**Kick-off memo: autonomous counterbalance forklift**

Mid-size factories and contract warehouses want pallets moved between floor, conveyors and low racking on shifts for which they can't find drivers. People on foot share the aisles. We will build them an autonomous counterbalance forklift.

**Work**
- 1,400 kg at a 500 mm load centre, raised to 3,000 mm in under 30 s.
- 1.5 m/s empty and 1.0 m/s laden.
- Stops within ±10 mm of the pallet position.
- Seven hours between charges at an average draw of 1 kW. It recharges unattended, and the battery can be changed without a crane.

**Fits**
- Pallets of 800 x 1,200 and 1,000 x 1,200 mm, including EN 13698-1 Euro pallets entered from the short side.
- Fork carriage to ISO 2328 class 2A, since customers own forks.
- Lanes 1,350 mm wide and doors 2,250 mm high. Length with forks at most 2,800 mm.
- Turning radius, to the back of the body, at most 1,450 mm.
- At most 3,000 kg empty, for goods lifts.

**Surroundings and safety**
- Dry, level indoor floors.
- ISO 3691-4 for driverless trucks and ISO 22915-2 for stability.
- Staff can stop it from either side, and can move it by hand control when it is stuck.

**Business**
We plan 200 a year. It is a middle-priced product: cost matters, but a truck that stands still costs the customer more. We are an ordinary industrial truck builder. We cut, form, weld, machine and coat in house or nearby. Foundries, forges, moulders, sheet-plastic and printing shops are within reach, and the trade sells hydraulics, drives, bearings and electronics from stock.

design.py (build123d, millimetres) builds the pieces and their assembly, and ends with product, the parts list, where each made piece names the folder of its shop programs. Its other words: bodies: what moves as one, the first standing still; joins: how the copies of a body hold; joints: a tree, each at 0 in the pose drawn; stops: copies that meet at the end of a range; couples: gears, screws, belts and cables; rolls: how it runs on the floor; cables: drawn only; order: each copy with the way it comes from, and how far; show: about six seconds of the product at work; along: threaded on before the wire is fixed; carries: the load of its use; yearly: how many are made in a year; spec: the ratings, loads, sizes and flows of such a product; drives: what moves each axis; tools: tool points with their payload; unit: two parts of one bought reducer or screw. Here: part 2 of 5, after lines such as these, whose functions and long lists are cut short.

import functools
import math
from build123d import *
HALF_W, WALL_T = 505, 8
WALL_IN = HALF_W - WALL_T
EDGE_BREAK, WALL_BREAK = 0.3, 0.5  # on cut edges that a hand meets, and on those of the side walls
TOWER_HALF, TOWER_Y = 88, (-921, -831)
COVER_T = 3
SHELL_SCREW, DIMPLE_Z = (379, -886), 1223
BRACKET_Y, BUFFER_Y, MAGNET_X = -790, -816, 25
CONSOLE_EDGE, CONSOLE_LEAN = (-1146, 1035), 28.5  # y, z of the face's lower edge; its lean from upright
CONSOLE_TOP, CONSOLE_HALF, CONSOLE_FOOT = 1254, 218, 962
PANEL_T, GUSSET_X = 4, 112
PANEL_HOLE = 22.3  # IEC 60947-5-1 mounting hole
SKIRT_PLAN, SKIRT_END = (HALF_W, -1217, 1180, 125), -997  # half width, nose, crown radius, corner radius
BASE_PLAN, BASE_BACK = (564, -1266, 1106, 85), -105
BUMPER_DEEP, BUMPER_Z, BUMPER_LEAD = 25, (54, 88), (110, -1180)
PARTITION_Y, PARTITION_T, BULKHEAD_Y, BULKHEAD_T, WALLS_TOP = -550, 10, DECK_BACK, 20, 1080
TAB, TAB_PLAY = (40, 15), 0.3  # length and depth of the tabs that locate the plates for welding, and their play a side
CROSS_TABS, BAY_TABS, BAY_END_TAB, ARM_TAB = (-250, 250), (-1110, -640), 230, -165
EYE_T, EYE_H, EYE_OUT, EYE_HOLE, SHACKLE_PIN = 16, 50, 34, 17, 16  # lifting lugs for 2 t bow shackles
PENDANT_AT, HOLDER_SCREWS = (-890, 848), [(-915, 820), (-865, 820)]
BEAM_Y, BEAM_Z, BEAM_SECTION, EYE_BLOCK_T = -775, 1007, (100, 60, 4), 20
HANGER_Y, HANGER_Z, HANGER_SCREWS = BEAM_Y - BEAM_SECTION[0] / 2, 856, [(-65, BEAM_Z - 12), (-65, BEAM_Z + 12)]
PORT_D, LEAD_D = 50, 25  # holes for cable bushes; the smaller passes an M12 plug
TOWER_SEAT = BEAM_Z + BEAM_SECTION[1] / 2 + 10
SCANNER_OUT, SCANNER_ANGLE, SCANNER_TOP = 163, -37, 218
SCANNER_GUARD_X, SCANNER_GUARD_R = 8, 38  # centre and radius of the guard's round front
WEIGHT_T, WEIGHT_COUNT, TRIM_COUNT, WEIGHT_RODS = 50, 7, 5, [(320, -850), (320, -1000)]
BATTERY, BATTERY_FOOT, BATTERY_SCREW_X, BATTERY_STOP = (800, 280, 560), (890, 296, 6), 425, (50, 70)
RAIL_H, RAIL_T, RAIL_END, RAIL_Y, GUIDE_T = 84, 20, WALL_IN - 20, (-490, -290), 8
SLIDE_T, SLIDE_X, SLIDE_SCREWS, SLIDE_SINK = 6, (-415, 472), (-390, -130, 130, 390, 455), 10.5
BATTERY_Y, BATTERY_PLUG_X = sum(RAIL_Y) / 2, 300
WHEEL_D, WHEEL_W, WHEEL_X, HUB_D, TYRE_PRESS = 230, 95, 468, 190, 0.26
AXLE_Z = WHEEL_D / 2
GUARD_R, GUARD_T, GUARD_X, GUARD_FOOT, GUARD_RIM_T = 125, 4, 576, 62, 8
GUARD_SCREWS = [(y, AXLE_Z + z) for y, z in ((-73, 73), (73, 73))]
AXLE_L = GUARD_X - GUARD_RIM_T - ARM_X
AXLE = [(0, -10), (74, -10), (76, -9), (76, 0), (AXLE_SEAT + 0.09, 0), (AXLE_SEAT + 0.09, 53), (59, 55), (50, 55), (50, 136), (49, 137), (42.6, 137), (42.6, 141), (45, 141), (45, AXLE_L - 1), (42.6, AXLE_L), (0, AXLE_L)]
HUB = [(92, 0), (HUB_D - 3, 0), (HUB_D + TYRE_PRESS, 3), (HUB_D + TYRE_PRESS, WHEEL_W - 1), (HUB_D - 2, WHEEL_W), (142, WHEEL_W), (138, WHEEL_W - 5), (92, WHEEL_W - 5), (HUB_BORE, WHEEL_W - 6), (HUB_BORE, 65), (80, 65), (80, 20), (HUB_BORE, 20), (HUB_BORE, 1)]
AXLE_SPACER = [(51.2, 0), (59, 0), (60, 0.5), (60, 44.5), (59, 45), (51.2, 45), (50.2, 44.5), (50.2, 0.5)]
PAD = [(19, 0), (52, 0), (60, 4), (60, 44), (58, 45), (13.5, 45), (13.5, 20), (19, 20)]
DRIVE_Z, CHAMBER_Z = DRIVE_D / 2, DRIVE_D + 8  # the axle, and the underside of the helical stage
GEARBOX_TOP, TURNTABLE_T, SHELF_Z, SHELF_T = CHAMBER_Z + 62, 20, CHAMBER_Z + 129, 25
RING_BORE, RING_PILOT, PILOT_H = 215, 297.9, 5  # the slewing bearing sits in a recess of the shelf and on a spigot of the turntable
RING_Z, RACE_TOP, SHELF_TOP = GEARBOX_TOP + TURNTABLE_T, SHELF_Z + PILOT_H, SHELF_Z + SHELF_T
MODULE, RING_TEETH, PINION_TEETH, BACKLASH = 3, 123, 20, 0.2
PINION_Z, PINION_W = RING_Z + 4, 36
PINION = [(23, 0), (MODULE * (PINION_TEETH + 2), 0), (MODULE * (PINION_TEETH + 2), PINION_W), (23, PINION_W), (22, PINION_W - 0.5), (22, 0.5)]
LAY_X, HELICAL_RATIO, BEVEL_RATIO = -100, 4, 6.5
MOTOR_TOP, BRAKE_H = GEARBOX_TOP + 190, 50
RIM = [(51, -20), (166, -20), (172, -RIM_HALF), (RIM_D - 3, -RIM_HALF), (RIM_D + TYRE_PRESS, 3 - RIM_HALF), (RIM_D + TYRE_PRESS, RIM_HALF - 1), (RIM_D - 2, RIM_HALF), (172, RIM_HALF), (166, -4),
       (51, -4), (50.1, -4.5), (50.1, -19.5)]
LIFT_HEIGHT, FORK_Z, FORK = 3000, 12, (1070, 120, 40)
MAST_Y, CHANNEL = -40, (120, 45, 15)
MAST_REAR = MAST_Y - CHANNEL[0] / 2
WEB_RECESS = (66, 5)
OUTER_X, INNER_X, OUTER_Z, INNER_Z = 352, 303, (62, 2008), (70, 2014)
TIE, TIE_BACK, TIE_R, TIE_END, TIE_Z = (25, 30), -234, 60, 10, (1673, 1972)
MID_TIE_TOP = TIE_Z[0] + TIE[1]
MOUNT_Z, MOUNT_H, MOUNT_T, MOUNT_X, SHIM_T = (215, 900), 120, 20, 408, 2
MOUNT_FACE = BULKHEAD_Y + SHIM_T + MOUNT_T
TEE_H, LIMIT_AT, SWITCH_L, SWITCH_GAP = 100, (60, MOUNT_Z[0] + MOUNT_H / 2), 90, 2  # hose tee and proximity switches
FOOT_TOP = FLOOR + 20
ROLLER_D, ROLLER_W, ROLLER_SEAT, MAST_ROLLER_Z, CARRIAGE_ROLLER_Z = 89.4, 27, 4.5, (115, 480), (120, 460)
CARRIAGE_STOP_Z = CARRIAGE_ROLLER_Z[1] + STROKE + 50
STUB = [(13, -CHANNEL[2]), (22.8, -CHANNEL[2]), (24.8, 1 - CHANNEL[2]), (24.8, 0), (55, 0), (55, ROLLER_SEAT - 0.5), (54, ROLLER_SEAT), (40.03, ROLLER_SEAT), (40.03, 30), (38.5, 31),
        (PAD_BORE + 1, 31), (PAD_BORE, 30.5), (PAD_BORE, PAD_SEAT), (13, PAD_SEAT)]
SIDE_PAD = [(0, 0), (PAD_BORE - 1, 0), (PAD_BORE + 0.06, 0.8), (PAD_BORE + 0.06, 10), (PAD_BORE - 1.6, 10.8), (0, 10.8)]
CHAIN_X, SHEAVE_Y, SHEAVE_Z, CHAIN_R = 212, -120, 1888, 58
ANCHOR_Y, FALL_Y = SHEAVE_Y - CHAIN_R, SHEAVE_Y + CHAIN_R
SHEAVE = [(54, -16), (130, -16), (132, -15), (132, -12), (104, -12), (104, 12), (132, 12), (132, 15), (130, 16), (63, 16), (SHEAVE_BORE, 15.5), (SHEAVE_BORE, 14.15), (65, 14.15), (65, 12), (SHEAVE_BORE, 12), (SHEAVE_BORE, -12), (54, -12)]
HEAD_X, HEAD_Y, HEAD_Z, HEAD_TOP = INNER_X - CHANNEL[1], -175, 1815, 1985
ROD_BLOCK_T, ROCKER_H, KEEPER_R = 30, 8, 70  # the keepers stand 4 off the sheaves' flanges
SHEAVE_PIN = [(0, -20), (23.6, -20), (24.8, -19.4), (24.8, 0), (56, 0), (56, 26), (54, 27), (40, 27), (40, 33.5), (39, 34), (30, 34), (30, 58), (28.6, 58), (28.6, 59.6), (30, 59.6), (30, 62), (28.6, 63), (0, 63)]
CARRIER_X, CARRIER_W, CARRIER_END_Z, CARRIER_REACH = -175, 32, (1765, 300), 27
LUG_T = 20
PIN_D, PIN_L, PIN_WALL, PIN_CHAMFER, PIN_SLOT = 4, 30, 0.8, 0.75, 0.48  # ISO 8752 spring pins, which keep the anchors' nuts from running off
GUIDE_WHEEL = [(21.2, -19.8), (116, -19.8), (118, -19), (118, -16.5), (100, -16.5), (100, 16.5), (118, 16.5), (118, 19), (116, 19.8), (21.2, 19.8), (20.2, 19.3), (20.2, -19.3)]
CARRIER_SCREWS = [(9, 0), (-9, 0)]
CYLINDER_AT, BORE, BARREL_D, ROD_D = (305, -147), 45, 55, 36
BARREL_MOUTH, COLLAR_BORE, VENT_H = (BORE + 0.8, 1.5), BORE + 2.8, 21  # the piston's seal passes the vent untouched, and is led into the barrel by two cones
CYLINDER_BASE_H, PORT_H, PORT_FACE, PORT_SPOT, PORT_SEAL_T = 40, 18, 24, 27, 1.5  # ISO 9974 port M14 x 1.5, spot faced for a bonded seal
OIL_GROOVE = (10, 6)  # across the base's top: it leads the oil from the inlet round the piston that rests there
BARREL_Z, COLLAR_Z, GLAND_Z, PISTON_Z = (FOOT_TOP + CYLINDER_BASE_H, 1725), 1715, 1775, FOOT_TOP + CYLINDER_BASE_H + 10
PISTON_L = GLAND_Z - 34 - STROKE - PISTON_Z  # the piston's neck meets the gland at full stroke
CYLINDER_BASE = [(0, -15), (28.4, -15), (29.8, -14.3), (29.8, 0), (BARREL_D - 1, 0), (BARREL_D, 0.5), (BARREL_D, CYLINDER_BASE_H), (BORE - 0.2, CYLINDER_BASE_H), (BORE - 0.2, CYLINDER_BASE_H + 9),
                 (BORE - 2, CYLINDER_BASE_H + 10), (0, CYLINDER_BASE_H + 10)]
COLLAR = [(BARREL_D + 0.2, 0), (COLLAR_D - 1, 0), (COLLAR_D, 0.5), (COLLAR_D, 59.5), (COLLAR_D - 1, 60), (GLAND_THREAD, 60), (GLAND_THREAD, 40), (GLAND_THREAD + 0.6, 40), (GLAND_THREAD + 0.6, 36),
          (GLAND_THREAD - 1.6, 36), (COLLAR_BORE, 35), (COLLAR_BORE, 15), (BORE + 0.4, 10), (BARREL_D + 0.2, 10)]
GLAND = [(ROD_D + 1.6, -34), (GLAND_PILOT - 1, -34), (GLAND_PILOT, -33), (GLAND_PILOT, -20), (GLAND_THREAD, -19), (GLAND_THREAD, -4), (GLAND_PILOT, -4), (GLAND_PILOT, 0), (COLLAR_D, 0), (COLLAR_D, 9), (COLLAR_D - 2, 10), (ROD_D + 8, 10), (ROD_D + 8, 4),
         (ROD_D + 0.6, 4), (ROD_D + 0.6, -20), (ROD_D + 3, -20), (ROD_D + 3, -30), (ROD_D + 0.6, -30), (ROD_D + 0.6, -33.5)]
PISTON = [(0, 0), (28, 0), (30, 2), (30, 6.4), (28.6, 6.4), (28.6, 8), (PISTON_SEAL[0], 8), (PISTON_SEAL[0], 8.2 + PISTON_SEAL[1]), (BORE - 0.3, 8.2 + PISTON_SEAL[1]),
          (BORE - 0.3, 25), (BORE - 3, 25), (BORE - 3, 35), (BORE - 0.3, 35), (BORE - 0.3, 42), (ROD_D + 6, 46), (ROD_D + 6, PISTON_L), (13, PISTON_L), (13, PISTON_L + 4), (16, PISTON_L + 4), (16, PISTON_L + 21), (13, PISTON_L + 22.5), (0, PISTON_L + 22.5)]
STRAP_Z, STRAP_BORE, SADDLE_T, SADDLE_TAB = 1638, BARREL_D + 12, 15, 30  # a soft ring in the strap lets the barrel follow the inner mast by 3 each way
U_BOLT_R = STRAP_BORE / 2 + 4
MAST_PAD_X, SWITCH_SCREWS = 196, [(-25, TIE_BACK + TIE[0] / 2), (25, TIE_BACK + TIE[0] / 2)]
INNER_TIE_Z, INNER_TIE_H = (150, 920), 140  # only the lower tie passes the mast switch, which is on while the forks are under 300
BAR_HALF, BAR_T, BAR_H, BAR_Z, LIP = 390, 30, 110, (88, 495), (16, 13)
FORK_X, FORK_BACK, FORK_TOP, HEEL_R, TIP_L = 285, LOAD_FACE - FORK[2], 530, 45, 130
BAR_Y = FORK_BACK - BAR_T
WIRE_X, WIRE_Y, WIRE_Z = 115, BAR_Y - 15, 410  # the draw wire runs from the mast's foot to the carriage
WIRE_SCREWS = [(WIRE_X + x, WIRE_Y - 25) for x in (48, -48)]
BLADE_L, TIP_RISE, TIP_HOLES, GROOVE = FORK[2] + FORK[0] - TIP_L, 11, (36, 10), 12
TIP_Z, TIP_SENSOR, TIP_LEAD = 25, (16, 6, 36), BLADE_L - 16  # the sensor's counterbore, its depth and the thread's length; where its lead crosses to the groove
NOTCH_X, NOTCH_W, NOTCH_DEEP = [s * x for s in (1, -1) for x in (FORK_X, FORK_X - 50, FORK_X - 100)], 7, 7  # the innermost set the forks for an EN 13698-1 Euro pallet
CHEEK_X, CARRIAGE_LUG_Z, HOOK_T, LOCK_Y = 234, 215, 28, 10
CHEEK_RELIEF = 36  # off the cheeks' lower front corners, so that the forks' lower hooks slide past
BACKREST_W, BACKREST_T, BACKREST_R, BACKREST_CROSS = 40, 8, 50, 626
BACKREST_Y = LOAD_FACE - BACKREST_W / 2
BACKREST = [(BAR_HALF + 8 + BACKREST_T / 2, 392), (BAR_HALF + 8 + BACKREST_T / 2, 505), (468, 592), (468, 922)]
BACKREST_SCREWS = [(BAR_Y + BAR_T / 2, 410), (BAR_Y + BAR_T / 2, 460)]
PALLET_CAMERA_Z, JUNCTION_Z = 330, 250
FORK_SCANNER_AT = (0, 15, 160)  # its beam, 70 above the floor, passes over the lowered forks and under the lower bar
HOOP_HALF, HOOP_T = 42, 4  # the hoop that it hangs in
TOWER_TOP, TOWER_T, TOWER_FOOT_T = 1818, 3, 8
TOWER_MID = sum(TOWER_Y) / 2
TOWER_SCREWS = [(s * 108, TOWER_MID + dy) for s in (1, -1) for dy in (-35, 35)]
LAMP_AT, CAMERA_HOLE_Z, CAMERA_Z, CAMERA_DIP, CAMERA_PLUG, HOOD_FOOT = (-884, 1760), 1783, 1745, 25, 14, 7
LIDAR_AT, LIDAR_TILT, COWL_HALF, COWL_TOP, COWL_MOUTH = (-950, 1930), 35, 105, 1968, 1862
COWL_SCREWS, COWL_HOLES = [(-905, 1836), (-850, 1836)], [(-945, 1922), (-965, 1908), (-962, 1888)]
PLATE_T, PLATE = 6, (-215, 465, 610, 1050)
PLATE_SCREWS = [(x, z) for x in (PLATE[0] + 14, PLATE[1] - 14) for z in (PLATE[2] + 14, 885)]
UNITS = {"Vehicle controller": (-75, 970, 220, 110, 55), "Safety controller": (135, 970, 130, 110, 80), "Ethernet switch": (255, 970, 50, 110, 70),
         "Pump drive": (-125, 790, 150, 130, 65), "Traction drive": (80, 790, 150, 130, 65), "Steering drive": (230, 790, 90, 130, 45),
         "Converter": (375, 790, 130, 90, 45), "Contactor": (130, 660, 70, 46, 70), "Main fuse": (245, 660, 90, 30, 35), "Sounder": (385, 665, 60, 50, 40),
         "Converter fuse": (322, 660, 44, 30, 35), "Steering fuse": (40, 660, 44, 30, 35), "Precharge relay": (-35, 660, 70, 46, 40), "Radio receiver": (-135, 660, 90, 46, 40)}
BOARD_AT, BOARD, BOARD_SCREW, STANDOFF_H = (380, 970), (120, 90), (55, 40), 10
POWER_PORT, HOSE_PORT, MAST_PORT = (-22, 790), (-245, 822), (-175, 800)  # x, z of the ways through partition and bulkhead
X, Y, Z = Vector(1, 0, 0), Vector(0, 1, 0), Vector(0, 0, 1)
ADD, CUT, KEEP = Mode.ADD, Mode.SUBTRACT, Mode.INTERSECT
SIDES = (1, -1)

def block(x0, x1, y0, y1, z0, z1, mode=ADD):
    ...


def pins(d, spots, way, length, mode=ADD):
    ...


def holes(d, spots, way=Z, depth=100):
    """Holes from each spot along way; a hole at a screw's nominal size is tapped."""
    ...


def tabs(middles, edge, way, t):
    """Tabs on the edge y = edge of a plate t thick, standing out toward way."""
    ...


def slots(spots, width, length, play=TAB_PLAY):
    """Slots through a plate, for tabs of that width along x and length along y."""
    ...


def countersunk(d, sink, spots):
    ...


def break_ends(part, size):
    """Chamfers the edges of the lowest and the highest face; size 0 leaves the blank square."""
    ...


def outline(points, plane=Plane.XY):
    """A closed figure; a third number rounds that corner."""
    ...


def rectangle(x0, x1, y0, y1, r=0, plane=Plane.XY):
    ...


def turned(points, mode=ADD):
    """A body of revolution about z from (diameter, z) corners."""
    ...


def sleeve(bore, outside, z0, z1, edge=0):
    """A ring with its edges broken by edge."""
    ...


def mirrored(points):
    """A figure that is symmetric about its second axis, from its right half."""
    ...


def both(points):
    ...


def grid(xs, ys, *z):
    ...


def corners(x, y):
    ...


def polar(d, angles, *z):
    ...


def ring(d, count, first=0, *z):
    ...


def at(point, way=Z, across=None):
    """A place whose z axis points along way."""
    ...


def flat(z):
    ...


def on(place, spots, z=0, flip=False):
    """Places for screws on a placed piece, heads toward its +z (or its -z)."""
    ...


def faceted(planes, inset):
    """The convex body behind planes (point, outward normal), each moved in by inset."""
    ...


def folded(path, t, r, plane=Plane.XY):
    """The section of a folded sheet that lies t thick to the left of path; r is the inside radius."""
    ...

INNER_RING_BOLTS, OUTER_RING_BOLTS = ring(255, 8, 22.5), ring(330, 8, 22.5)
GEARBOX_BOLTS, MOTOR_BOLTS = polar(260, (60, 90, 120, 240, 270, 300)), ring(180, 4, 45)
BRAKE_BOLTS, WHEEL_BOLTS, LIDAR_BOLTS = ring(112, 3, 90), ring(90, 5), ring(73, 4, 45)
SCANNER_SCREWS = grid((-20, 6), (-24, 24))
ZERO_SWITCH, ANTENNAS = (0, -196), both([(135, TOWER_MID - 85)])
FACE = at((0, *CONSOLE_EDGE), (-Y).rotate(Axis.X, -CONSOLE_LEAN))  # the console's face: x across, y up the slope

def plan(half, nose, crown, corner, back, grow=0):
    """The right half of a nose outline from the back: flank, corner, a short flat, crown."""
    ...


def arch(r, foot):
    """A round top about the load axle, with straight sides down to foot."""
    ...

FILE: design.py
def make_guard_rim():  # screwed to the axle's end, and kept from turning by the guard; with it off, the wheel slides out
    with BuildPart() as p:
        extrude(arch(GUARD_R - GUARD_T - 0.6, GUARD_FOOT + 2), GUARD_RIM_T, dir=Z)
        countersunk(9, 18.5, [(0, AXLE_Z, GUARD_RIM_T)])
        holes(6, GUARD_SCREWS)
    return p.part


def make_guard_lid():
    with BuildPart() as p:
        extrude(arch(GUARD_R - 0.5, GUARD_FOOT), GUARD_T, dir=Z)
        holes(6.6, GUARD_SCREWS)
    return p.part


def make_eye_block():  # backs the wall at a lifting lug
    with BuildPart() as p:
        extrude(rectangle(-EYE_T / 2, 100, -72, 36), EYE_BLOCK_T)
    return p.part


def make_lifting_lug():
    with BuildPart() as p:
        block(0, EYE_OUT, -EYE_H / 2, EYE_H / 2, 0, EYE_T)
        pins(EYE_H, [(EYE_OUT, 0)], Z, EYE_T)
        block(0.5 - WALL_T, 0, -TAB[0] / 2, TAB[0] / 2, 0, EYE_T)
        holes(EYE_HOLE, [(EYE_OUT, 0)])
    return p.part


def make_tower_beam():
    w, h, wall = BEAM_SECTION
    with BuildPart() as p:
        extrude(rectangle(-w / 2, w / 2, -h / 2, h / 2, 2 * wall), 2 * (WALL_IN - EYE_BLOCK_T))
        extrude(rectangle(wall - w / 2, w / 2 - wall, wall - h / 2, h / 2 - wall, wall), 2 * WALL_IN, mode=CUT)
        holes(4, [(-w / 2, z - BEAM_Z, x + WALL_IN - EYE_BLOCK_T) for x, z in HANGER_SCREWS], X, wall)
    return p.part


def behind_panel(z):
    """y of the console panel's back at a height."""
    back = (FACE * flat(-COVER_T - PANEL_T)).position
    return back.Y + (z - back.Z) * math.tan(math.radians(CONSOLE_LEAN))


def make_console_gusset():
    top = CONSOLE_TOP - 38
    with BuildPart() as p:
        extrude(outline([(behind_panel(TOWER_SEAT), TOWER_SEAT), (behind_panel(top) + 10, TOWER_SEAT), (behind_panel(top) + 10, top), (behind_panel(top), top)]), 6)
    return p.part


def make_cable_hanger():  # takes the pull and twist of the steered unit's leads off their terminals
    x, z = HANGER_SCREWS[0][0], HANGER_Z
    with BuildPart() as p:
        extrude(outline([(x - 20, z - 38, 8), (38, z - 38, 20), (38, z + 38, 20), (x + 20, z + 38, 8), (x + 20, BEAM_Z + 22), (x - 20, BEAM_Z + 22)]), 4)
        holes(PORT_D, [(0, z)])
        holes(4.5, HANGER_SCREWS)
    return p.part


def make_tower_plate():  # its two prongs carry the console panel
    tip = behind_panel(TOWER_SEAT)
    with BuildPart() as p:
        extrude(outline(mirrored([(160, BEAM_Y + 30, 10), (160, -980), (125, tip), (65, tip), (65, -1000, 20)])), 10)
        holes(PORT_D, [(0, TOWER_MID)])
        holes(8, TOWER_SCREWS)
        holes(12, ANTENNAS)
    return p.part


def make_shell_bracket():
    top = DIMPLE_Z - COVER_T
    with BuildPart() as p:
        extrude(folded([(BRACKET_Y, TOWER_SEAT - 10), (BRACKET_Y, top), (SHELL_SCREW[1] - 16, top)], 6, 8), 40)
        holes(6, [(SHELL_SCREW[1], top + 1, 20)], -Y, 8)
    return p.part


def make_battery_rail():  # the battery's foot slides under its hook, and is pinned at the door
    x, h, seat = -BATTERY_FOOT[0] / 2 - 2, RAIL_H, RAIL_H + SLIDE_T
    with BuildPart() as p:
        extrude(outline([(-RAIL_END, 0), (RAIL_END, 0), (RAIL_END, h), (x, h), (x, seat + 7), (x + 19, seat + 7), (x + 25, seat + 12), (x + 25, seat + 20), (-RAIL_END, seat + 20)]), RAIL_T)
        tabs(CROSS_TABS, 0, -1, RAIL_T)
        holes(10, [(BATTERY_SCREW_X, h, RAIL_T / 2)], -Y, 24)
        holes(4, grid(SLIDE_SCREWS, [h], RAIL_T / 2), -Y, 12)
    return p.part


def make_battery_slide():
    near, far = SLIDE_X
    with BuildPart() as p:
        extrude(outline([(near, 0), (far + SLIDE_T / 2, 0), (far - SLIDE_T / 2, SLIDE_T), (near, SLIDE_T)], Plane.XZ), RAIL_T / 2, both=True)
        countersunk(4.5, SLIDE_SINK, grid(SLIDE_SCREWS, [0], SLIDE_T))
        holes(12.5, [(BATTERY_SCREW_X, 0)])
    return p.part


def make_battery_guide():  # flared at the door; it leads the battery's side and holds its foot down
    reach = BATTERY_Y - BATTERY[1] / 2 - PARTITION_Y - 1
    with BuildPart() as p:
        extrude(outline([(-BATTERY_FOOT[0] / 2, 0), (RAIL_END, 0), (RAIL_END, 8), (BATTERY[0] / 2, reach), (-BATTERY_FOOT[0] / 2, reach)]), GUIDE_T)
    return p.part


def make_scanner_roof():
    with BuildPart() as p:
        extrude(outline([(-62, -72), (-36, -72, 6), (-30, -46), (48, -46, 42), (48, 46, 42), (-30, 46), (-36, 72, 6), (-62, 72)]), 4)
        holes(2 * SKIRT_PLAN[3], [(-SCANNER_OUT, 0)])
        holes(4.5, SCANNER_SCREWS)
    return p.part


def make_scanner_guard():
    with BuildPart() as p:
        for r, mode in ((SCANNER_GUARD_R, ADD), (SCANNER_GUARD_R - 2, CUT)):
            with BuildSketch():
                with BuildLine():
                    Polyline((SCANNER_GUARD_X, r), (-38, r), (-38, -r), (SCANNER_GUARD_X, -r))
                    ThreePointArc((SCANNER_GUARD_X, -r), (SCANNER_GUARD_X + r, 0), (SCANNER_GUARD_X, r))
                make_face()
            extrude(amount=75, dir=Z, mode=mode)
        extrude(outline([(SCANNER_GUARD_X, 0), *((SCANNER_GUARD_X + x, y) for x, y in polar(100, (-30, 30)))]), 30, mode=CUT)  # notch at the display
        holes(4.5, [(-8, -40, 50)], Y, 80)
    return p.part


def weight_plate(back, nose):
    with BuildPart() as p:
        extrude(outline([(238, back, 10), (484, back, 10), (484, -975, 30), (405, -1068, 30), (238, nose, 10)]), WEIGHT_T)
        holes(22, WEIGHT_RODS)
    return p.part


def make_counterweight():
    return weight_plate(PARTITION_Y - PARTITION_T - 8, -1138)


def make_trim_weight():  # the upper plates, short of the oil tank, the charging leads and the leaning shell
    return weight_plate(-755, -1118)


def round_piece(profile):
    with BuildPart() as p:
        turned(profile)
    return p.part


def make_tip_pad():
    return round_piece(PAD)


def make_bumper():
    with BuildPart() as p:
        extrude(outline(mirrored(plan(*BASE_PLAN, -GUARD_R - 1, BUMPER_DEEP))), BUMPER_Z[1] - BUMPER_Z[0])
        fillet([e for e in p.edges().filter_by(Plane.XY) if e.center().Y < -2 * GUARD_R], 15)
        extrude(outline(mirrored(plan(*BASE_PLAN, 0, 0.05))), 50, mode=CUT)
    return p.part


def make_pendant_holder():
    y, z = PENDANT_AT
    with BuildPart() as p:
        extrude(folded([(94, 13), (94, 0), (0, 0), (0, -42)], 3, 3, Plane.XZ.offset(-38)), 76, dir=-Y)
        extrude(rectangle(42, 110, -15, 15, 8), 15, both=True, mode=CUT)
        holes(5.5, [(-1, v - y, w - z) for v, w in HOLDER_SCREWS], X, 5)
    return p.part


# ======== Load wheels
def make_stub_axle():
    with BuildPart() as p:
        turned(AXLE)
        holes(8, [(0, 0, AXLE_L)], -Z, 20)
    return p.part


def make_wheel_hub():
    return round_piece(HUB)


def make_axle_spacer():
    return round_piece(AXLE_SPACER)


def tyre(d, width, bore):  # its steel band is drawn as stretched onto the hub
    bore += TYRE_PRESS - 0.1
    return round_piece([(bore, 0), (d - 14, 0), (d, 3, 4), (d, width - 3, 4), (d - 14, width), (bore, width)])


def bearing_ring(bore, outside, width, inner):
    """One ring of a sealed ball bearing; the outer one takes the seals and balls."""
    split = bore + 0.4 * (outside - bore)
    with BuildPart() as p:
        if inner:
            sleeve(bore, split, 0, width, 0.5)
        else:
            turned([(split + 0.1, 1), (outside - 10, 1), (outside - 10, 0), (outside - 1, 0), (outside, 0.5), (outside, width - 0.5), (outside - 1, width), (outside - 10, width), (outside - 10, width - 1), (split + 0.1, width - 1)])
    return p.part


def make_axle_nut():  # KMK 9
    with BuildPart() as p:
        sleeve(45, 65, 0, 13, 0.8)
        with PolarLocations(32.5, 4):
            Box(5, 6, 30, mode=CUT)
    return p.part


# ======== Drive unit
def gear(teeth):
    """Involute teeth at 20 degrees, the first on +x."""
    pitch, base = MODULE * teeth / 2, MODULE * teeth / 2 * math.cos(math.radians(20))
    tip, root = pitch + MODULE, pitch - 1.25 * MODULE
    involute = lambda r: math.tan(a := math.acos(min(base / r, 1))) - a
    half = lambda r: (math.pi * MODULE / 2 - BACKLASH) / (2 * pitch) + involute(pitch) - involute(r)
    spot = lambda r, a: Vector(r * math.cos(a), r * math.sin(a))
    low, step, edges = max(base, root + 0.4 * MODULE), 2 * math.pi / teeth, []
    foot = half(low) + 0.27 * MODULE / root
    for k in range(teeth):
        for s in SIDES:
            flank = [spot(r, k * step + s * half(r)) for r in (low, pitch, tip)]
            edges += [Edge.make_three_point_arc(*flank), Edge.make_three_point_arc(flank[0], spot(root + 0.3 * (low - root), k * step + s * (0.75 * half(low) + 0.25 * foot)), spot(root, k * step + s * foot))]
        edges += [Edge.make_line(spot(tip, k * step - half(tip)), spot(tip, k * step + half(tip))), Edge.make_line(spot(root, k * step + foot), spot(root, (k + 1) * step - foot))]
    return Face(Wire(edges))


def make_slewing_gear():
    with BuildPart() as p:
        extrude(gear(RING_TEETH).rotate(Axis.Z, 90), 40, dir=Z)
        turned([(0, 0), (299.4, 0), (298, 0.7), (298, 17), (310, 23), (298, 29), (298, 40), (0, 40)], CUT)
        holes(10, OUTER_RING_BOLTS, Z, 26)
    return p.part


def make_slewing_race():
    top = RACE_TOP - RING_Z
    with BuildPart() as p:
        turned([(RING_BORE, 7), (297.8, 7), (297.8, 17.1), (309.7, 23), (297.8, 28.9), (297.8, top - 0.7), (296.4, top), (RING_BORE, top)])
        holes(10, [(x, y, top) for x, y in INNER_RING_BOLTS], -Z, 26)
    return p.part


def turntable_figure():
    with BuildSketch() as figure:
        Circle(176)
        with Locations((0, -176)):
            Rectangle(30, 52)  # passes under the zero switch, and meets the stop bolts just past 90 degrees
    return figure.sketch


def make_turntable():
    with BuildPart() as p:
        extrude(turntable_figure(), TURNTABLE_T)
        pins(RING_PILOT, [(0, 0, TURNTABLE_T)], Z, PILOT_H)
        holes(RING_BORE, [(0, 0)])
        holes(11, OUTER_RING_BOLTS)
        holes(10, GEARBOX_BOLTS)
    return p.part


def make_pinion():
    with BuildPart() as p:
        extrude(gear(PINION_TEETH), PINION_W, dir=Z)
        turned([(0, 0), PINION[0], *PINION[:2:-1], (0, PINION_W)], CUT)
        block(0, 13.8, -3, 3, 0, PINION_W, CUT)  # DIN 6885 keyway, 6 wide
    return p.part


def make_steering_motor():
    with BuildPart() as p:
        extrude(rectangle(-45, 45, -45, 45, 8), 12)
        turned([(0, -8), (69, -8), (70, -7.5), (70, 0), (80, 0), (80, 96), (70, 102), (0, 102)])
        extrude(rectangle(-30, 30, -30, 30, 7, Plane.XY.offset(102)), 105)
        pins(56, [(0, 0, 207)], Z, 28)
        block(30, 46, -12, 12, 175, 200)
        holes(30.1, [(0, 0, -8)], Z, 60)
        holes(6.6, corners(36, 36))
    return p.part


def make_steering_shaft():
    with BuildPart() as p:
        turned([(0, 0.5), (21, 0.5), (21.98, 1), (21.98, PINION_W), (30, PINION_W), (30, SHELF_TOP - PINION_Z + 51.9), (0, SHELF_TOP - PINION_Z + 51.9)])
        block(9, 13.5, -2.99, 2.99, 4, 32)  # its key
        holes(8, [(0, 0)], Z, 24)
    return p.part


def make_gearbox_case():
    def chamber(wall):
        with BuildSketch(Plane.XY.offset(CHAMBER_Z + wall)) as figure:
            with BuildLine():
                CenterArc((LAY_X, 0), 90 - wall, 0, 360)
            make_face()
            Circle(48 - wall)
        return figure.sketch

    with BuildPart() as p:
        extrude(chamber(0), 47)
        pins(290, [(0, 0, GEARBOX_TOP - 15)], Z, 15)
        sleeve(198.2, RING_BORE - 0.1, GEARBOX_TOP - 1, GEARBOX_TOP + PILOT_H, 0.7)  # centres the turntable and the motor
        pins(200, [(-152, 0, DRIVE_Z)], X, 96)
        extrude(rectangle(-152, -56, -54, 54, 14, Plane.XY.offset(DRIVE_Z)), CHAMBER_Z + 2 - DRIVE_Z)
        extrude(chamber(7), 34, mode=CUT)
        holes(182, [(-142, 0, DRIVE_Z)], X, 74)
        holes(55.1, [(-147, 0, DRIVE_Z)], X, 100)
        holes(40.1, [(LAY_X, 0, CHAMBER_Z + 50)], -Z, 115)
        holes(40.1, [(0, 0, CHAMBER_Z + 22)], Z, 50)
        holes(11, [(x, y, GEARBOX_TOP - 15) for x, y in GEARBOX_BOLTS])
        holes(8, [(x, y, GEARBOX_TOP) for x, y in MOTOR_BOLTS], -Z, 14)
    return p.part


def make_input_pinion():  # teeth left off
    with BuildPart() as p:
        turned([(0, 7.1), (20, 7.1), (20, 11), (39.8, 11), (39.8, 60), (22, 60), (22, 24), (0, 24)])
        block(0, 13.8, -3, 3, 26, 60, CUT)  # DIN 6885 keyway, 6 wide
    return p.part


def make_lay_shaft():  # teeth left off
    axle = DRIVE_Z - CHAMBER_Z
    return round_piece([(0, axle + 55), (17, axle + 55), (26, axle + 86), (26, axle + 94), (40, axle + 94), (40, 11), (159.6, 11), (159.6, 37), (40, 37), (40, 49.9), (0, 49.9)])


def make_output_hub():  # crown wheel, shaft and wheel flange; teeth left off
    with BuildPart() as p:
        turned([(0, -146.9), (55, -146.9), (55, -135), (172, -135), (172, -113.5), (110, -109), (106, -120), (55, -120), (55, -54), (120, -54), (120, -20), (50, -20), (50, -8), (48, -7), (0, -7)])
        holes(12, [(x, y, -20) for x, y in WHEEL_BOLTS], -Z, 24)
    return p.part


def make_drive_rim():
    with BuildPart() as p:
        turned(RIM)
        holes(13.5, [(x, y, -30) for x, y in WHEEL_BOLTS])
    return p.part


def make_traction_stator():
    h = MOTOR_TOP - GEARBOX_TOP
    with BuildPart() as p:
        turned([(25.1, 0), (198, 0), (198, 14), (156, 14), (156, h - 4), (148, h), (25.1, h), (25.1, h - 18), (138, h - 18), (138, 155), (82, 155), (82, 45), (138, 45), (138, 20), (25.1, 20)])
        extrude(rectangle(-25, 25, 72, 103, 4, Plane.XY.offset(115)), 60)  # terminal box
        block(72, 94, -10, 10, 150, 175)  # socket of its own sin/cos encoder and thermistor
        holes(9, MOTOR_BOLTS, Z, 14)
        holes(6, [(x, y, h) for x, y in BRAKE_BOLTS], -Z, 15)
    return p.part


def make_traction_rotor():
    top = MOTOR_TOP - GEARBOX_TOP + BRAKE_H
    with BuildPart() as p:
        turned([(0, -38), (21, -38), (21.98, -37), (21.98, -2), (25, -2), (25, 20.1), (32, 20.1), (32, 45), (80, 45), (80, 155), (32, 155), (32, 171.9), (25, 171.9), (25, top - 4), (10, top - 4), (10, top + 20), (0, top + 20)])
        block(9, 13.5, -2.99, 2.99, -34, -6)  # its key
    return p.part


def make_brake():
    with BuildPart() as p:
        turned([(25.3, 0), (130, 0), (130, 6), (100, 6), (100, 15), (130, 15), (130, BRAKE_H - 1), (128, BRAKE_H), (25.3, BRAKE_H)])
        pins(11, BRAKE_BOLTS, Z, 15)
        block(-72, -60, -10, 10, 20, 36)  # hand release
        pins(8, [(-68, 0, 36)], Z, 70)
        pins(18, [(-68, 0, 100)], Z, 24)
        holes(6.6, BRAKE_BOLTS)
        holes(3, both([(34, 0, BRAKE_H)]), -Z, 10)
    return p.part


def make_motor_encoder():
    with BuildPart() as p:
        turned([(10.2, 0), (78, 0), (78, 3), (58, 3), (58, 33), (54, 35), (0, 35), (0, 22), (10.2, 22)])
        holes(3.4, both([(34, 0)]))
    return p.part


# ======== Mast
def upright(z0, z1):
    w, h, wall = CHANNEL
    with BuildPart() as p:
        block(-w / 2, w / 2, 0, h, 0, z1 - z0)
        block(wall - w / 2, w / 2 - wall, wall, h, 0, z1 - z0, CUT)
    return p.part


def make_outer_upright(edge=EDGE_BREAK):
    with BuildPart() as p:
        add(upright(*OUTER_Z))
        block(-WEB_RECESS[0] / 2, WEB_RECESS[0] / 2, 0, WEB_RECESS[1], 0, OUTER_Z[1] - OUTER_Z[0], CUT)
        break_ends(p, edge)
        for s in SIDES:
            holes(7, [(s * CHANNEL[0] / 2, 30, OUTER_Z[1] - OUTER_Z[0] - 86)], -s * X, 7)
    return p.part


def make_inner_upright():
    with BuildPart() as p:
        add(upright(*INNER_Z))
        break_ends(p, EDGE_BREAK)
        holes(25, [(0, 0, z - INNER_Z[0]) for z in MAST_ROLLER_Z], Y, CHANNEL[2])
    return p.part


def mast_tie():
    x = OUTER_X + TIE[0]
    with BuildPart() as p:
        extrude(folded([(-x, TIE_END), (-x, TIE_BACK), (x, TIE_BACK), (x, TIE_END)], TIE[0], TIE_R - TIE[0] / 2), TIE[1])
    return p.part


def make_middle_tie():
    with BuildPart() as p:
        add(mast_tie())
        holes(5.5, SWITCH_SCREWS)
    return p.part


def make_top_tie():
    with BuildPart() as p:
        add(mast_tie())
        holes(6.6, both([(MAST_PAD_X, TIE_BACK, TIE[1] / 2)]), Y, TIE[0])
    return p.part


def make_mast_pad():  # steadies the lowered inner mast
    with BuildPart() as p:
        extrude(rectangle(-25, 25, -14, 14, 3), 8)
        countersunk(6.6, 14, [(0, 0, 8)])
    return p.part


def make_mast_post():
    with BuildPart() as p:
        block(-10, 10, -20, 20, 0, TIE_Z[1] - MID_TIE_TOP)
    return p.part


def make_anchor_lug():
    with BuildPart() as p:
        extrude(outline(mirrored([(22, TIE_BACK + TIE[0] - ANCHOR_Y), (22, 22, 12)])), LUG_T)
        holes(17.5, [(0, 0)])
    return p.part


def make_mast_mount():
    with BuildPart() as p:
        extrude(rectangle(-MOUNT_X - 30, MOUNT_X + 30, 0, MOUNT_H, 10), MOUNT_T)
        holes(17.5, grid((-MOUNT_X, MOUNT_X), (30, 90)))
        holes(10, [(0, TEE_H)])
        holes(12, both([(LIMIT_AT[0], MOUNT_H / 2)]))
    return p.part


def make_mast_shim():  # as many are slipped over the bolts as make the mast plumb
    with BuildPart() as p:
        extrude(rectangle(-30, 30, 0, MOUNT_H, 5), SHIM_T)
        extrude(rectangle(-9, 9, -20, 100, 8), SHIM_T, mode=CUT)
    return p.part


def make_mast_cheek():
    with BuildPart() as p:
        extrude(outline([(MOUNT_FACE, 8), (TIE_END, 8, 10), (TIE_END, MOUNT_H - 8, 10), (MOUNT_FACE, MOUNT_H - 8)]), MOUNT_T)
    return p.part


def make_mast_foot():
    with BuildPart() as p:
        extrude(rectangle(-OUTER_X, OUTER_X, BULKHEAD_Y + 12, MAST_REAR), 20)
        block(-INNER_X - 4, INNER_X + 4, MAST_REAR - 6, MAST_REAR, 0, 20, CUT)
        extrude(rectangle(-HOOP_HALF - 22, WIRE_X + 62, MAST_REAR - 30, WIRE_Y - 1, 10), 20)  # carries the height encoder and the fork side's scanner
        extrude(rectangle(3 - HOOP_HALF, HOOP_HALF - 3, FORK_SCANNER_AT[1] - 40, WIRE_Y + 10, 5), 20, mode=CUT)
        holes(30.2, both([CYLINDER_AT]))
        holes(5, WIRE_SCREWS)
    return p.part


def make_scanner_hoop():
    leg = FOOT_TOP - FORK_SCANNER_AT[2]
    with BuildPart() as p:
        extrude(folded([(-HOOP_HALF, leg), (-HOOP_HALF, 0), (HOOP_HALF, 0), (HOOP_HALF, leg)], HOOP_T, HOOP_T, Plane.YZ.offset(-32)), 54, dir=X)
        holes(4.5, SCANNER_SCREWS)
    return p.part


def make_strap_plate():
    y = CYLINDER_AT[1]
    with BuildPart() as p:
        extrude(rectangle(y - U_BOLT_R - 14, MAST_Y - 15, -20, 20, 5), 6)
        slots([(y, 0)], SADDLE_TAB, SADDLE_T)
        holes(9, [(y + s * U_BOLT_R, 0) for s in SIDES])
    return p.part


def make_saddle():
    back = OUTER_X - CYLINDER_AT[0]
    with BuildPart() as p:
        extrude(rectangle(18, back, -22, 22), SADDLE_T)
        block(back, back + 3, -SADDLE_TAB / 2, SADDLE_TAB / 2, 0, SADDLE_T)
        holes(STRAP_BORE, [(0, 0)])
    return p.part


def make_u_bolt():
    with BuildPart() as p:
        with BuildLine() as path:
            Line((72, U_BOLT_R), (0, U_BOLT_R))
            ThreePointArc((0, U_BOLT_R), (-U_BOLT_R, 0), (0, -U_BOLT_R))
            Line((0, -U_BOLT_R), (72, -U_BOLT_R))
        with BuildSketch(Plane((72, U_BOLT_R, 0), z_dir=X)):
            Circle(4)
        sweep(path=path.wire())
    return p.part


def make_switch_bracket():
    with BuildPart() as p:
        extrude(folded([(-11.5, 0), (18, 0), (18, 52)], 5, 5, Plane.YZ.offset(-36)), 106, dir=X)
        block(-36, 36, 7, 20, 0, 60, CUT)
        holes(12.5, [(53, 10, 32)], Y, 10)
        holes(5.5, [(53, 10, 20), (53, 10, 44)], Y, 10)
        holes(5, [(x, 0) for x, _ in SWITCH_SCREWS], Z, 5)
    return p.part


def make_carrier_bracket():
    with BuildPart() as p:
        extrude(rectangle(-15, 15, -88, 25, 3), 4)
        holes(5.5, CARRIER_SCREWS)
    return p.part


def make_carrier_end():
    with BuildPart() as p:
        extrude(rectangle(-CARRIER_W / 2, CARRIER_W / 2, -25, 25, 2), 36)
        block(2 - CARRIER_W / 2, CARRIER_W / 2 - 2, -25, 25, 14, 34, CUT)
        holes(5, CARRIER_SCREWS, Z, 13)
    return p.part


def make_inner_tie():
    with BuildPart() as p:
        extrude(rectangle(-HEAD_X - 10, HEAD_X + 10, 0, INNER_TIE_H), 20)
    return p.part

def make_head_plate():
    with BuildPart() as p:
        extrude(rectangle(HEAD_Y, MAST_REAR, HEAD_Z, HEAD_TOP), 20)
        holes(25, [(SHEAVE_Y, SHEAVE_Z)])
    return p.part


def make_head_tie():
    with BuildPart() as p:
        extrude(outline(mirrored([(INNER_X, MAST_REAR), (INNER_X, MAST_REAR - 10), (HEAD_X + 28, MAST_REAR - 25), (HEAD_X + 28, HEAD_Y - 8), (HEAD_X, TIE_BACK + TIE[0] + 9)])), 20)
    return p.part


def make_rod_block():  # welded to the upright as well as to the head plate, so that the rod's thrust doesn't twist the plate
    plate, side, flange = HEAD_X + 20 - CYLINDER_AT[0], INNER_X - CYLINDER_AT[0], MAST_REAR - CYLINDER_AT[1]
    with BuildPart() as p:
        extrude(outline([(plate, -28), (28, -28, 22), (28, 28, 20), (side, 28, 8), (side, flange), (plate, flange)]), ROD_BLOCK_T)
        holes(14.5, [(0, 0)])
    return p.part


def make_chain_keeper():
    tip, top = SHEAVE_Z + 30, HEAD_TOP + 20
    with BuildPart() as p:
        extrude(outline([(MAST_REAR, top), (MAST_REAR, HEAD_TOP), (MAST_REAR + 10, HEAD_TOP - 10), (MAST_REAR + 10, tip), (FALL_Y + 14, tip), (FALL_Y + 14, tip + 25), (MAST_REAR + 25, top)]), 20)
        holes(2 * KEEPER_R, [(SHEAVE_Y, SHEAVE_Z)])
    return p.part


def make_rod_rocker():  # DIN 6319 spherical washer and its conical seat, drawn as one
    return round_piece([(14.2, 0), (24, 0), (24, 5), (22, 5), (24, 6), (24, ROCKER_H), (13, ROCKER_H), (13, 3), (14.2, 3)])


def make_carriage_stop():
    with BuildPart() as p:
        extrude(rectangle(CHANNEL[2] - CHANNEL[0] / 2 + 4, CHANNEL[0] / 2 - CHANNEL[2] - 4, 0, INNER_Z[1] - CARRIAGE_STOP_Z), 20)
    return p.part


def make_roller_stub():
    return round_piece(STUB)


def make_side_pad():
    return round_piece(SIDE_PAD)


def make_roller():  # the outer ring, with the seals
    w = ROLLER_W
    return round_piece([(59.9, 1), (74, 1), (74, 0), (ROLLER_D, 0, 1.5), (ROLLER_D, w, 1.5), (74, w), (74, w - 1), (59.9, w - 1)])


def make_sheave():
    return round_piece(SHEAVE)


def make_sheave_pin():
    with BuildPart() as p:
        turned(SHEAVE_PIN)
        holes(16, [(0, 0, SHEAVE_PIN[-1][1])], -Z, 30)
        holes(7, [(0, 0, SHEAVE_PIN[0][1])], Z, 6)
    return p.part


def circlip(bore, outside, t):
    with BuildPart() as p:
        sleeve(bore, outside, 0, t)
        block(0, outside, -2, 2, 0, t, CUT)
    return p.part


def make_guide_wheel():
    with BuildPart() as p:
        turned(GUIDE_WHEEL)
        holes(9, ring(46, 3, 0, GUIDE_WHEEL[0][1]))
    return p.part


def shoulder_screw(d, length, thread, reach):
    """ISO 7379; the shoulder seats on z = 0."""
    top = length + 0.7 * d
    with BuildPart() as p:
        turned([(0, -reach), (thread - 2, -reach), (thread, 1 - reach), (thread, 0), (d, 0), (d, length), (1.5 * d, length), (1.5 * d, top - 1), (1.5 * d - 2, top), (0, top)])
        hexagon(d / 2, top - 0.4 * d, top, CUT)
    return p.part


def chain_anchor(length):
    with BuildPart() as p:
        turned([(0, -length), (14, -length), (16, 1 - length), (16, 0), (0, 0)])
        extrude(rectangle(-12, 12, -10, 10, 3), 42)
        for s in SIDES:
            block(s * 3, s * 8.1, -10, 10, 18, 42, CUT)
        pins(6, [(-14, 0, 32)], X, 28)
        holes(PIN_D, [(-8, 0, 6 - length)], X, 16)
    return p.part


# ======== Lift cylinders
def make_barrel():
    length = BARREL_Z[1] - BARREL_Z[0]
    return round_piece([(BORE, 0), (BARREL_D, 0), (BARREL_D, length), (BARREL_MOUTH[0], length), (BORE, length - BARREL_MOUTH[1])])


def make_cylinder_base():
    with BuildPart() as p:
        turned(CYLINDER_BASE)
        holes(PORT_SPOT, [(-PORT_FACE, 0, PORT_H)], -X)
        holes(14, [(-PORT_FACE, 0, PORT_H)], X, 16.5)
        holes(9, [(6, 0, PORT_H)], -X, PORT_FACE - 8)
        block(-OIL_GROOVE[0] / 2, OIL_GROOVE[0] / 2, -BORE, BORE, CYLINDER_BASE[-1][1] - OIL_GROOVE[1], CYLINDER_BASE[-1][1], CUT)
        holes(7, [(0, 0, CYLINDER_BASE[-1][1])], -Z, CYLINDER_BASE[-1][1] - PORT_H)
    return p.part


def make_cylinder_collar():
    with BuildPart() as p:
        turned(COLLAR)
        holes(10, [(15, 0, VENT_H)], X, 20)
    return p.part


def make_gland():
    with BuildPart() as p:
        turned(GLAND)
        holes(4.5, both([(26, 0, 10)]), -Z, 5)  # for a pin spanner
    return p.part


def make_piston():
    return round_piece(PISTON)


def make_piston_rod():
    length = HEAD_Z - ROCKER_H - PISTON_Z - PISTON_L
    with BuildPart() as p:
        pins(ROD_D, [(0, 0)], Z, length)
        holes(16, [(0, 0)], Z, 32)
        holes(12, [(0, 0, length)], -Z, 28)
    return p.part


def soft_ring(bore, outside, width):
    with BuildPart() as p:
        sleeve(bore, outside, 0, width, 0.4)
    return p.part


def make_port_seal_lip():  # it stands out of its steel ring until that is tightened
    t = PORT_SEAL_T
    return round_piece([(14.7, 0.3 * t), (15.4, -0.22), (16, -0.22), (17.3, 0), (17.3, t), (16, t + 0.22), (15.4, t + 0.22), (14.7, 0.7 * t)])


def fitting(thread, depth, flats, reach):
    """A screwed-in hose fitting, vent or stud."""
    with BuildPart() as p:
        pins(thread, [(0, 0, -depth)], Z, depth + reach)
        hexagon(flats, 0.4 * reach if thread < 12 else 0, 0.4 * reach + 8)
        holes(thread / 2, [(0, 0, -depth)])
    return p.part


def make_hose_tee():
    with BuildPart() as p:
        block(-20, 20, -18, 30, 0, 28)
        pins(16, [(-32, 14, 14)], X, 64)
        pins(16, [(0, 30, 14)], Y, 12)
        holes(7, [(-32, 14, 14)], X, 64)
        holes(7, [(0, 14, 14)], Y, 30)
        holes(11, [(0, -5)])
    return p.part


# ======== Carriage, forks and backrest
def carriage_bar():
    """Along z; the lip is on top, at the front."""
    with BuildPart() as p:
        extrude(outline([(0, 0), (0, -BAR_H), (-BAR_T, -BAR_H), (-BAR_T, -LIP[1]), (-LIP[0], -LIP[1]), (-LIP[0], 0)]), BAR_HALF, both=True)
        break_ends(p, EDGE_BREAK)
    return p.part


def make_lower_bar():
    return carriage_bar()


def make_upper_bar():
    with BuildPart() as p:
        add(carriage_bar())
        for x in NOTCH_X:
            block(-LIP[0], 0, -NOTCH_DEEP, 0, x - NOTCH_W / 2, x + NOTCH_W / 2, CUT)
        for s in SIDES:
            holes(10, [(y - FORK_BACK, z - BAR_Z[1], s * BAR_HALF) for y, z in BACKREST_SCREWS], -s * Z, 24)
        holes(6, [(-BAR_T, WIRE_Z - BAR_Z[1], WIRE_X)], X, 18)
    return p.part


def make_carriage_cheek():
    low, high = CARRIAGE_ROLLER_Z
    with BuildPart() as p:
        extrude(outline([(BAR_Y - CHEEK_RELIEF, low - 42), (BAR_Y, low - 42 + CHEEK_RELIEF), (BAR_Y, high + 16), (BAR_Y - 40, high + 42), (MAST_Y - 44, high + 42, 30), (MAST_Y - 44, low - 42, 30)]), 20)
        holes(25, grid([MAST_Y], CARRIAGE_ROLLER_Z))
    return p.part


def make_carriage_lug():
    with BuildPart() as p:
        extrude(rectangle(CHAIN_X - CHEEK_X, CHEEK_X - CHAIN_X, -22, 38), LUG_T)
        holes(17.5, [(0, 0)])
    return p.part


def make_sensor_plate():
    with BuildPart() as p:
        extrude(rectangle(-60, 60, BAR_Z[0] + BAR_H - 30, BAR_Z[1] - BAR_H + 30, 5), 6)
        holes(4.5, both([(30, PALLET_CAMERA_Z), (30, JUNCTION_Z)]))
        holes(18, [(0, JUNCTION_Z), (0, PALLET_CAMERA_Z)])
    return p.part


def fork_groove(depth):
    """In the side of shank and blade, on their neutral axis; it takes the tip sensor's lead."""
    edge = (FORK[2] - GROOVE) / 2
    path = [(edge, JUNCTION_Z - FORK_Z + 10), (edge, edge), (TIP_LEAD + 10, edge)]
    extrude(folded(path, GROOVE, HEEL_R - GROOVE / 2, Plane.YZ.offset(-FORK[1] / 2)), depth, dir=X)


def make_fork():
    """One forging with a thickened heel and ISO 2328 class 2A hooks. The origin is under the heel, on the shank's back."""
    _, width, t = FORK
    top, tip, lead_z = FORK_TOP - FORK_Z, BLADE_L + TIP_L, JUNCTION_Z - FORK_Z
    hook = [(t / 2, 0), (t / 2, HOOK_T), (-BAR_T, HOOK_T), (-BAR_T, 1 - LIP[1]), (-LIP[0] - 0.4, 1 - LIP[1]), (-LIP[0] - 0.4, 0)]
    with BuildPart() as p:
        extrude(outline([(0, top), (0, 0, HEEL_R + 5), (BLADE_L, 0), (tip, TIP_RISE), (tip, t), (t, t, HEEL_R - t / 2), (t, top)], Plane.YZ), width / 2, both=True)
        extrude(outline(mirrored([(width / 2, 0), (width / 2, BLADE_L), (41, tip, 6)])), top, mode=KEEP)
        for z, way in ((BAR_Z[1], 1), (BAR_Z[0] - 0.5, -1)):
            extrude(outline([(y, z - FORK_Z + way * v) for y, v in hook], Plane.YZ), 50, both=True)
        holes(12, [(0, -LOCK_Y, BAR_Z[1] - FORK_Z)], Z, HOOK_T)
        holes(7, both([(TIP_HOLES[0], BLADE_L + TIP_HOLES[1], t)]), -Z, 8)
        holes(TIP_SENSOR[0], [(0, tip, TIP_Z)], -Y, TIP_SENSOR[1])
        holes(12, [(0, tip, TIP_Z)], -Y, tip - TIP_LEAD + 8)
        with BuildPart(mode=CUT):
            fork_groove(GROOVE)
        holes(11, [(GROOVE - width / 2 - 2, TIP_LEAD, t / 2)], (width / 2 - GROOVE, 0, TIP_Z - t / 2), width / 2 - 6)
        holes(11, [(GROOVE - width / 2, t / 2, lead_z)], X, width / 2 - 6)
        holes(14, [(0, 0, lead_z)], Y, t / 2 + 8)
    return p.part


def make_fork_cover():  # closes the groove flush
    with BuildPart() as p:
        fork_groove(2)
    return p.part


def make_lock_pin():
    return round_piece([(0, -33), (5, -33), (6, -32.5), (6, -27), (12, -27), (12, 0), (16, 0), (16, 6), (10, 6), (10, 12), (19, 14), (19, 24), (15, 26), (0, 26)])


def make_backrest_hoop():
    with BuildPart() as p:
        with BuildLine() as path:
            FilletPolyline(*mirrored(BACKREST), radius=BACKREST_R)
        with BuildSketch(Plane((*BACKREST[0], 0), x_dir=X, z_dir=Y)):
            Rectangle(BACKREST_T, BACKREST_W)
        sweep(path=path.wire())
    return p.part


def flat_bar(length):
    with BuildPart() as p:
        block(-BACKREST_W / 2, BACKREST_W / 2, -BACKREST_T / 2, BACKREST_T / 2, 0, length)
    return p.part


def make_backrest_rail():
    return flat_bar(2 * BACKREST[-1][0] - BACKREST_T)


def make_backrest_bar():
    return flat_bar(BACKREST[-1][1] - BACKREST_CROSS - BACKREST_T)


def make_backrest_foot():
    with BuildPart() as p:
        extrude(rectangle(BAR_Y, BACKREST_Y + 18, 392, 478, 6), 8)
        holes(11, BACKREST_SCREWS)
    return p.part


# ======== Tower
LIDAR = at((0, *LIDAR_AT), Z.rotate(Axis.X, LIDAR_TILT))
LIDAR_SEAT = LIDAR * flat(-COVER_T - 0.5)
CAMERA = at((0, TOWER_Y[0] - 52, CAMERA_Z), (-Y).rotate(Axis.X, CAMERA_DIP))
TOWER_Z = TOWER_SEAT + TOWER_FOOT_T


def make_tower(edge=EDGE_BREAK):
    front, back = TOWER_Y
    with BuildPart() as p:
        extrude(folded([(-TOWER_HALF, back), (-TOWER_HALF, front), (TOWER_HALF, front), (TOWER_HALF, back)], TOWER_T, TOWER_T), TOWER_TOP - TOWER_Z)
        if edge:
            chamfer(p.edges().filter_by(Axis.Z).group_by(Axis.Y)[-1], edge)
        holes(PANEL_HOLE, [(-TOWER_HALF, LAMP_AT[0], LAMP_AT[1] - TOWER_Z)], X, 2 * TOWER_HALF)
        holes(26, [(0, front, CAMERA_HOLE_Z - TOWER_Z)], Y, TOWER_T)
        holes(3, both([(33, front, CAMERA_Z - 8 - TOWER_Z)]), Y, TOWER_T)
    return p.part


def make_tower_back():
    with BuildPart() as p:
        extrude(rectangle(TOWER_T - TOWER_HALF, TOWER_HALF - TOWER_T, TOWER_Z, TOWER_TOP), TOWER_T)
    return p.part


def make_tower_foot():
    with BuildPart() as p:
        extrude(rectangle(-124, 124, TOWER_Y[0] - 12, TOWER_Y[1] + 12, 8), TOWER_FOOT_T)
        holes(70, [(0, TOWER_MID)])
        holes(9, TOWER_SCREWS)
    return p.part


def make_head_tray():
    x = COWL_HALF - COVER_T
    with BuildPart() as p:
        extrude(folded([(-x, 30), (-x, 0), (x, 0), (x, 30)], TOWER_T, TOWER_T, Plane.XZ.offset(-TOWER_Y[1] - 7)), 100, dir=-Y)
        extrude(rectangle(-48, 48, TOWER_MID - 28, TOWER_MID + 28, 8), TOWER_T, mode=CUT)
        holes(3, [(-x, y, z - TOWER_TOP) for y, z in COWL_SCREWS], X, 2 * x)
    return p.part


def make_head_back():
    with BuildPart() as p:
        extrude(rectangle(COVER_T + 0.5 - COWL_HALF, COWL_HALF - COVER_T - 0.5, TOWER_TOP, COWL_MOUTH - 0.5), TOWER_T)
    return p.part


def make_lidar_bracket():
    corner, front = (tuple((LIDAR_SEAT * Location((0, v))).position)[1:] for v in (52, -36))
    with BuildPart() as p:
        extrude(folded([(corner[0], TOWER_TOP + TOWER_T), corner, front], 4, 4, Plane.YZ), 55, both=True)
        extrude(rectangle(-10, 10, 1848, 1890, 5, Plane.XZ.offset(-corner[0])), 5, both=True, mode=CUT)
        holes(26, [LIDAR_SEAT.position], -LIDAR.z_axis.direction, 5)
        holes(4, [place.position for place in on(LIDAR_SEAT, LIDAR_BOLTS)], -LIDAR.z_axis.direction, 5)
    return p.part


def make_head_cowl():
    slope, base = LIDAR.z_axis.direction, LIDAR.position
    planes = [((0, 0, COWL_TOP), Z), (base, slope), ((0, -987, 1904), (0, -0.82, -0.57)), ((0, TOWER_Y[1] + 10, 0), Y), ((0, 0, TOWER_TOP - 20), -Z)]
    for s in SIDES:
        planes += [((s * COWL_HALF, 0, 0), s * X), (base + X * s * 76, slope + X * s * 0.62), ((s * 76, 0, COWL_TOP), (s * 0.3, 0, 1))]
    with BuildPart() as p:
        add(faceted(planes, 0))
        add(faceted(planes, COVER_T), mode=CUT)
        block(-200, 200, -1100, -700, TOWER_TOP - 30, TOWER_TOP + 4, CUT)
        block(COVER_T - COWL_HALF, COWL_HALF - COVER_T, -1100, -700, TOWER_TOP, COWL_MOUTH, CUT)
        holes(86, [base + slope], -slope, 6)
        extrude(rectangle(-32, 32, -56, -44, 2, Plane(LIDAR).offset(-1)), 9)  # lip under the lidar's foot
        holes(3.4, [(-COWL_HALF, y, z) for y, z in COWL_SCREWS + COWL_HOLES], X, 2 * COWL_HALF)
        with BuildSketch(Plane.YZ):
            with Locations((-893, 1868)), GridLocations(18, 0, 3, 1):
                SlotOverall(32, 5, rotation=110)
        extrude(amount=COWL_HALF, both=True, mode=CUT)
    return p.part


def make_camera_hood():
    """Drawn about a point on the tower's face, 8 above the middle of its foot."""
    hood = Plane(Location((0, -TOWER_Y[0], -CAMERA_Z)) * CAMERA)
    with BuildPart() as p:
        block(-40, 40, -HOOD_FOOT, 0, -26, 10)
        block(-20, 20, -36, 0, -18, 10)
        extrude(rectangle(-27, 27, -30, 30, 3, hood.offset(-24)), 52)
        extrude(rectangle(-24, 24, -27, 27, 0, hood.offset(-20)), 60, mode=CUT)
        holes(18, [hood.from_local_coords((0, CAMERA_PLUG, -30))], hood.z_dir, 12)  # passes the camera's plug
        holes(4.5, [hood.from_local_coords((-30, 0, 0))], X, 60)
        holes(3.4, both([(33, 0, -8)]), -Y, HOOD_FOOT)
    return p.part


def make_electrical_plate():
    with BuildPart() as p:
        extrude(rectangle(*PLATE, 6), PLATE_T)
        holes(9, PLATE_SCREWS)
        holes(PORT_D + 2, [POWER_PORT])
        holes(5, [spot for name in UNITS for spot in unit_screws(name)])
        holes(3, BOARD_SCREWS)
    return p.part


BOARD_SCREWS = [(BOARD_AT[0] + x, BOARD_AT[1] + z) for x, z in corners(*BOARD_SCREW)]


def unit_screws(name):
    x, z, w, h, _ = UNITS[name]
    return [(x + s * (w / 2 - 9), z + s * (h / 2 + 7)) for s in SIDES]
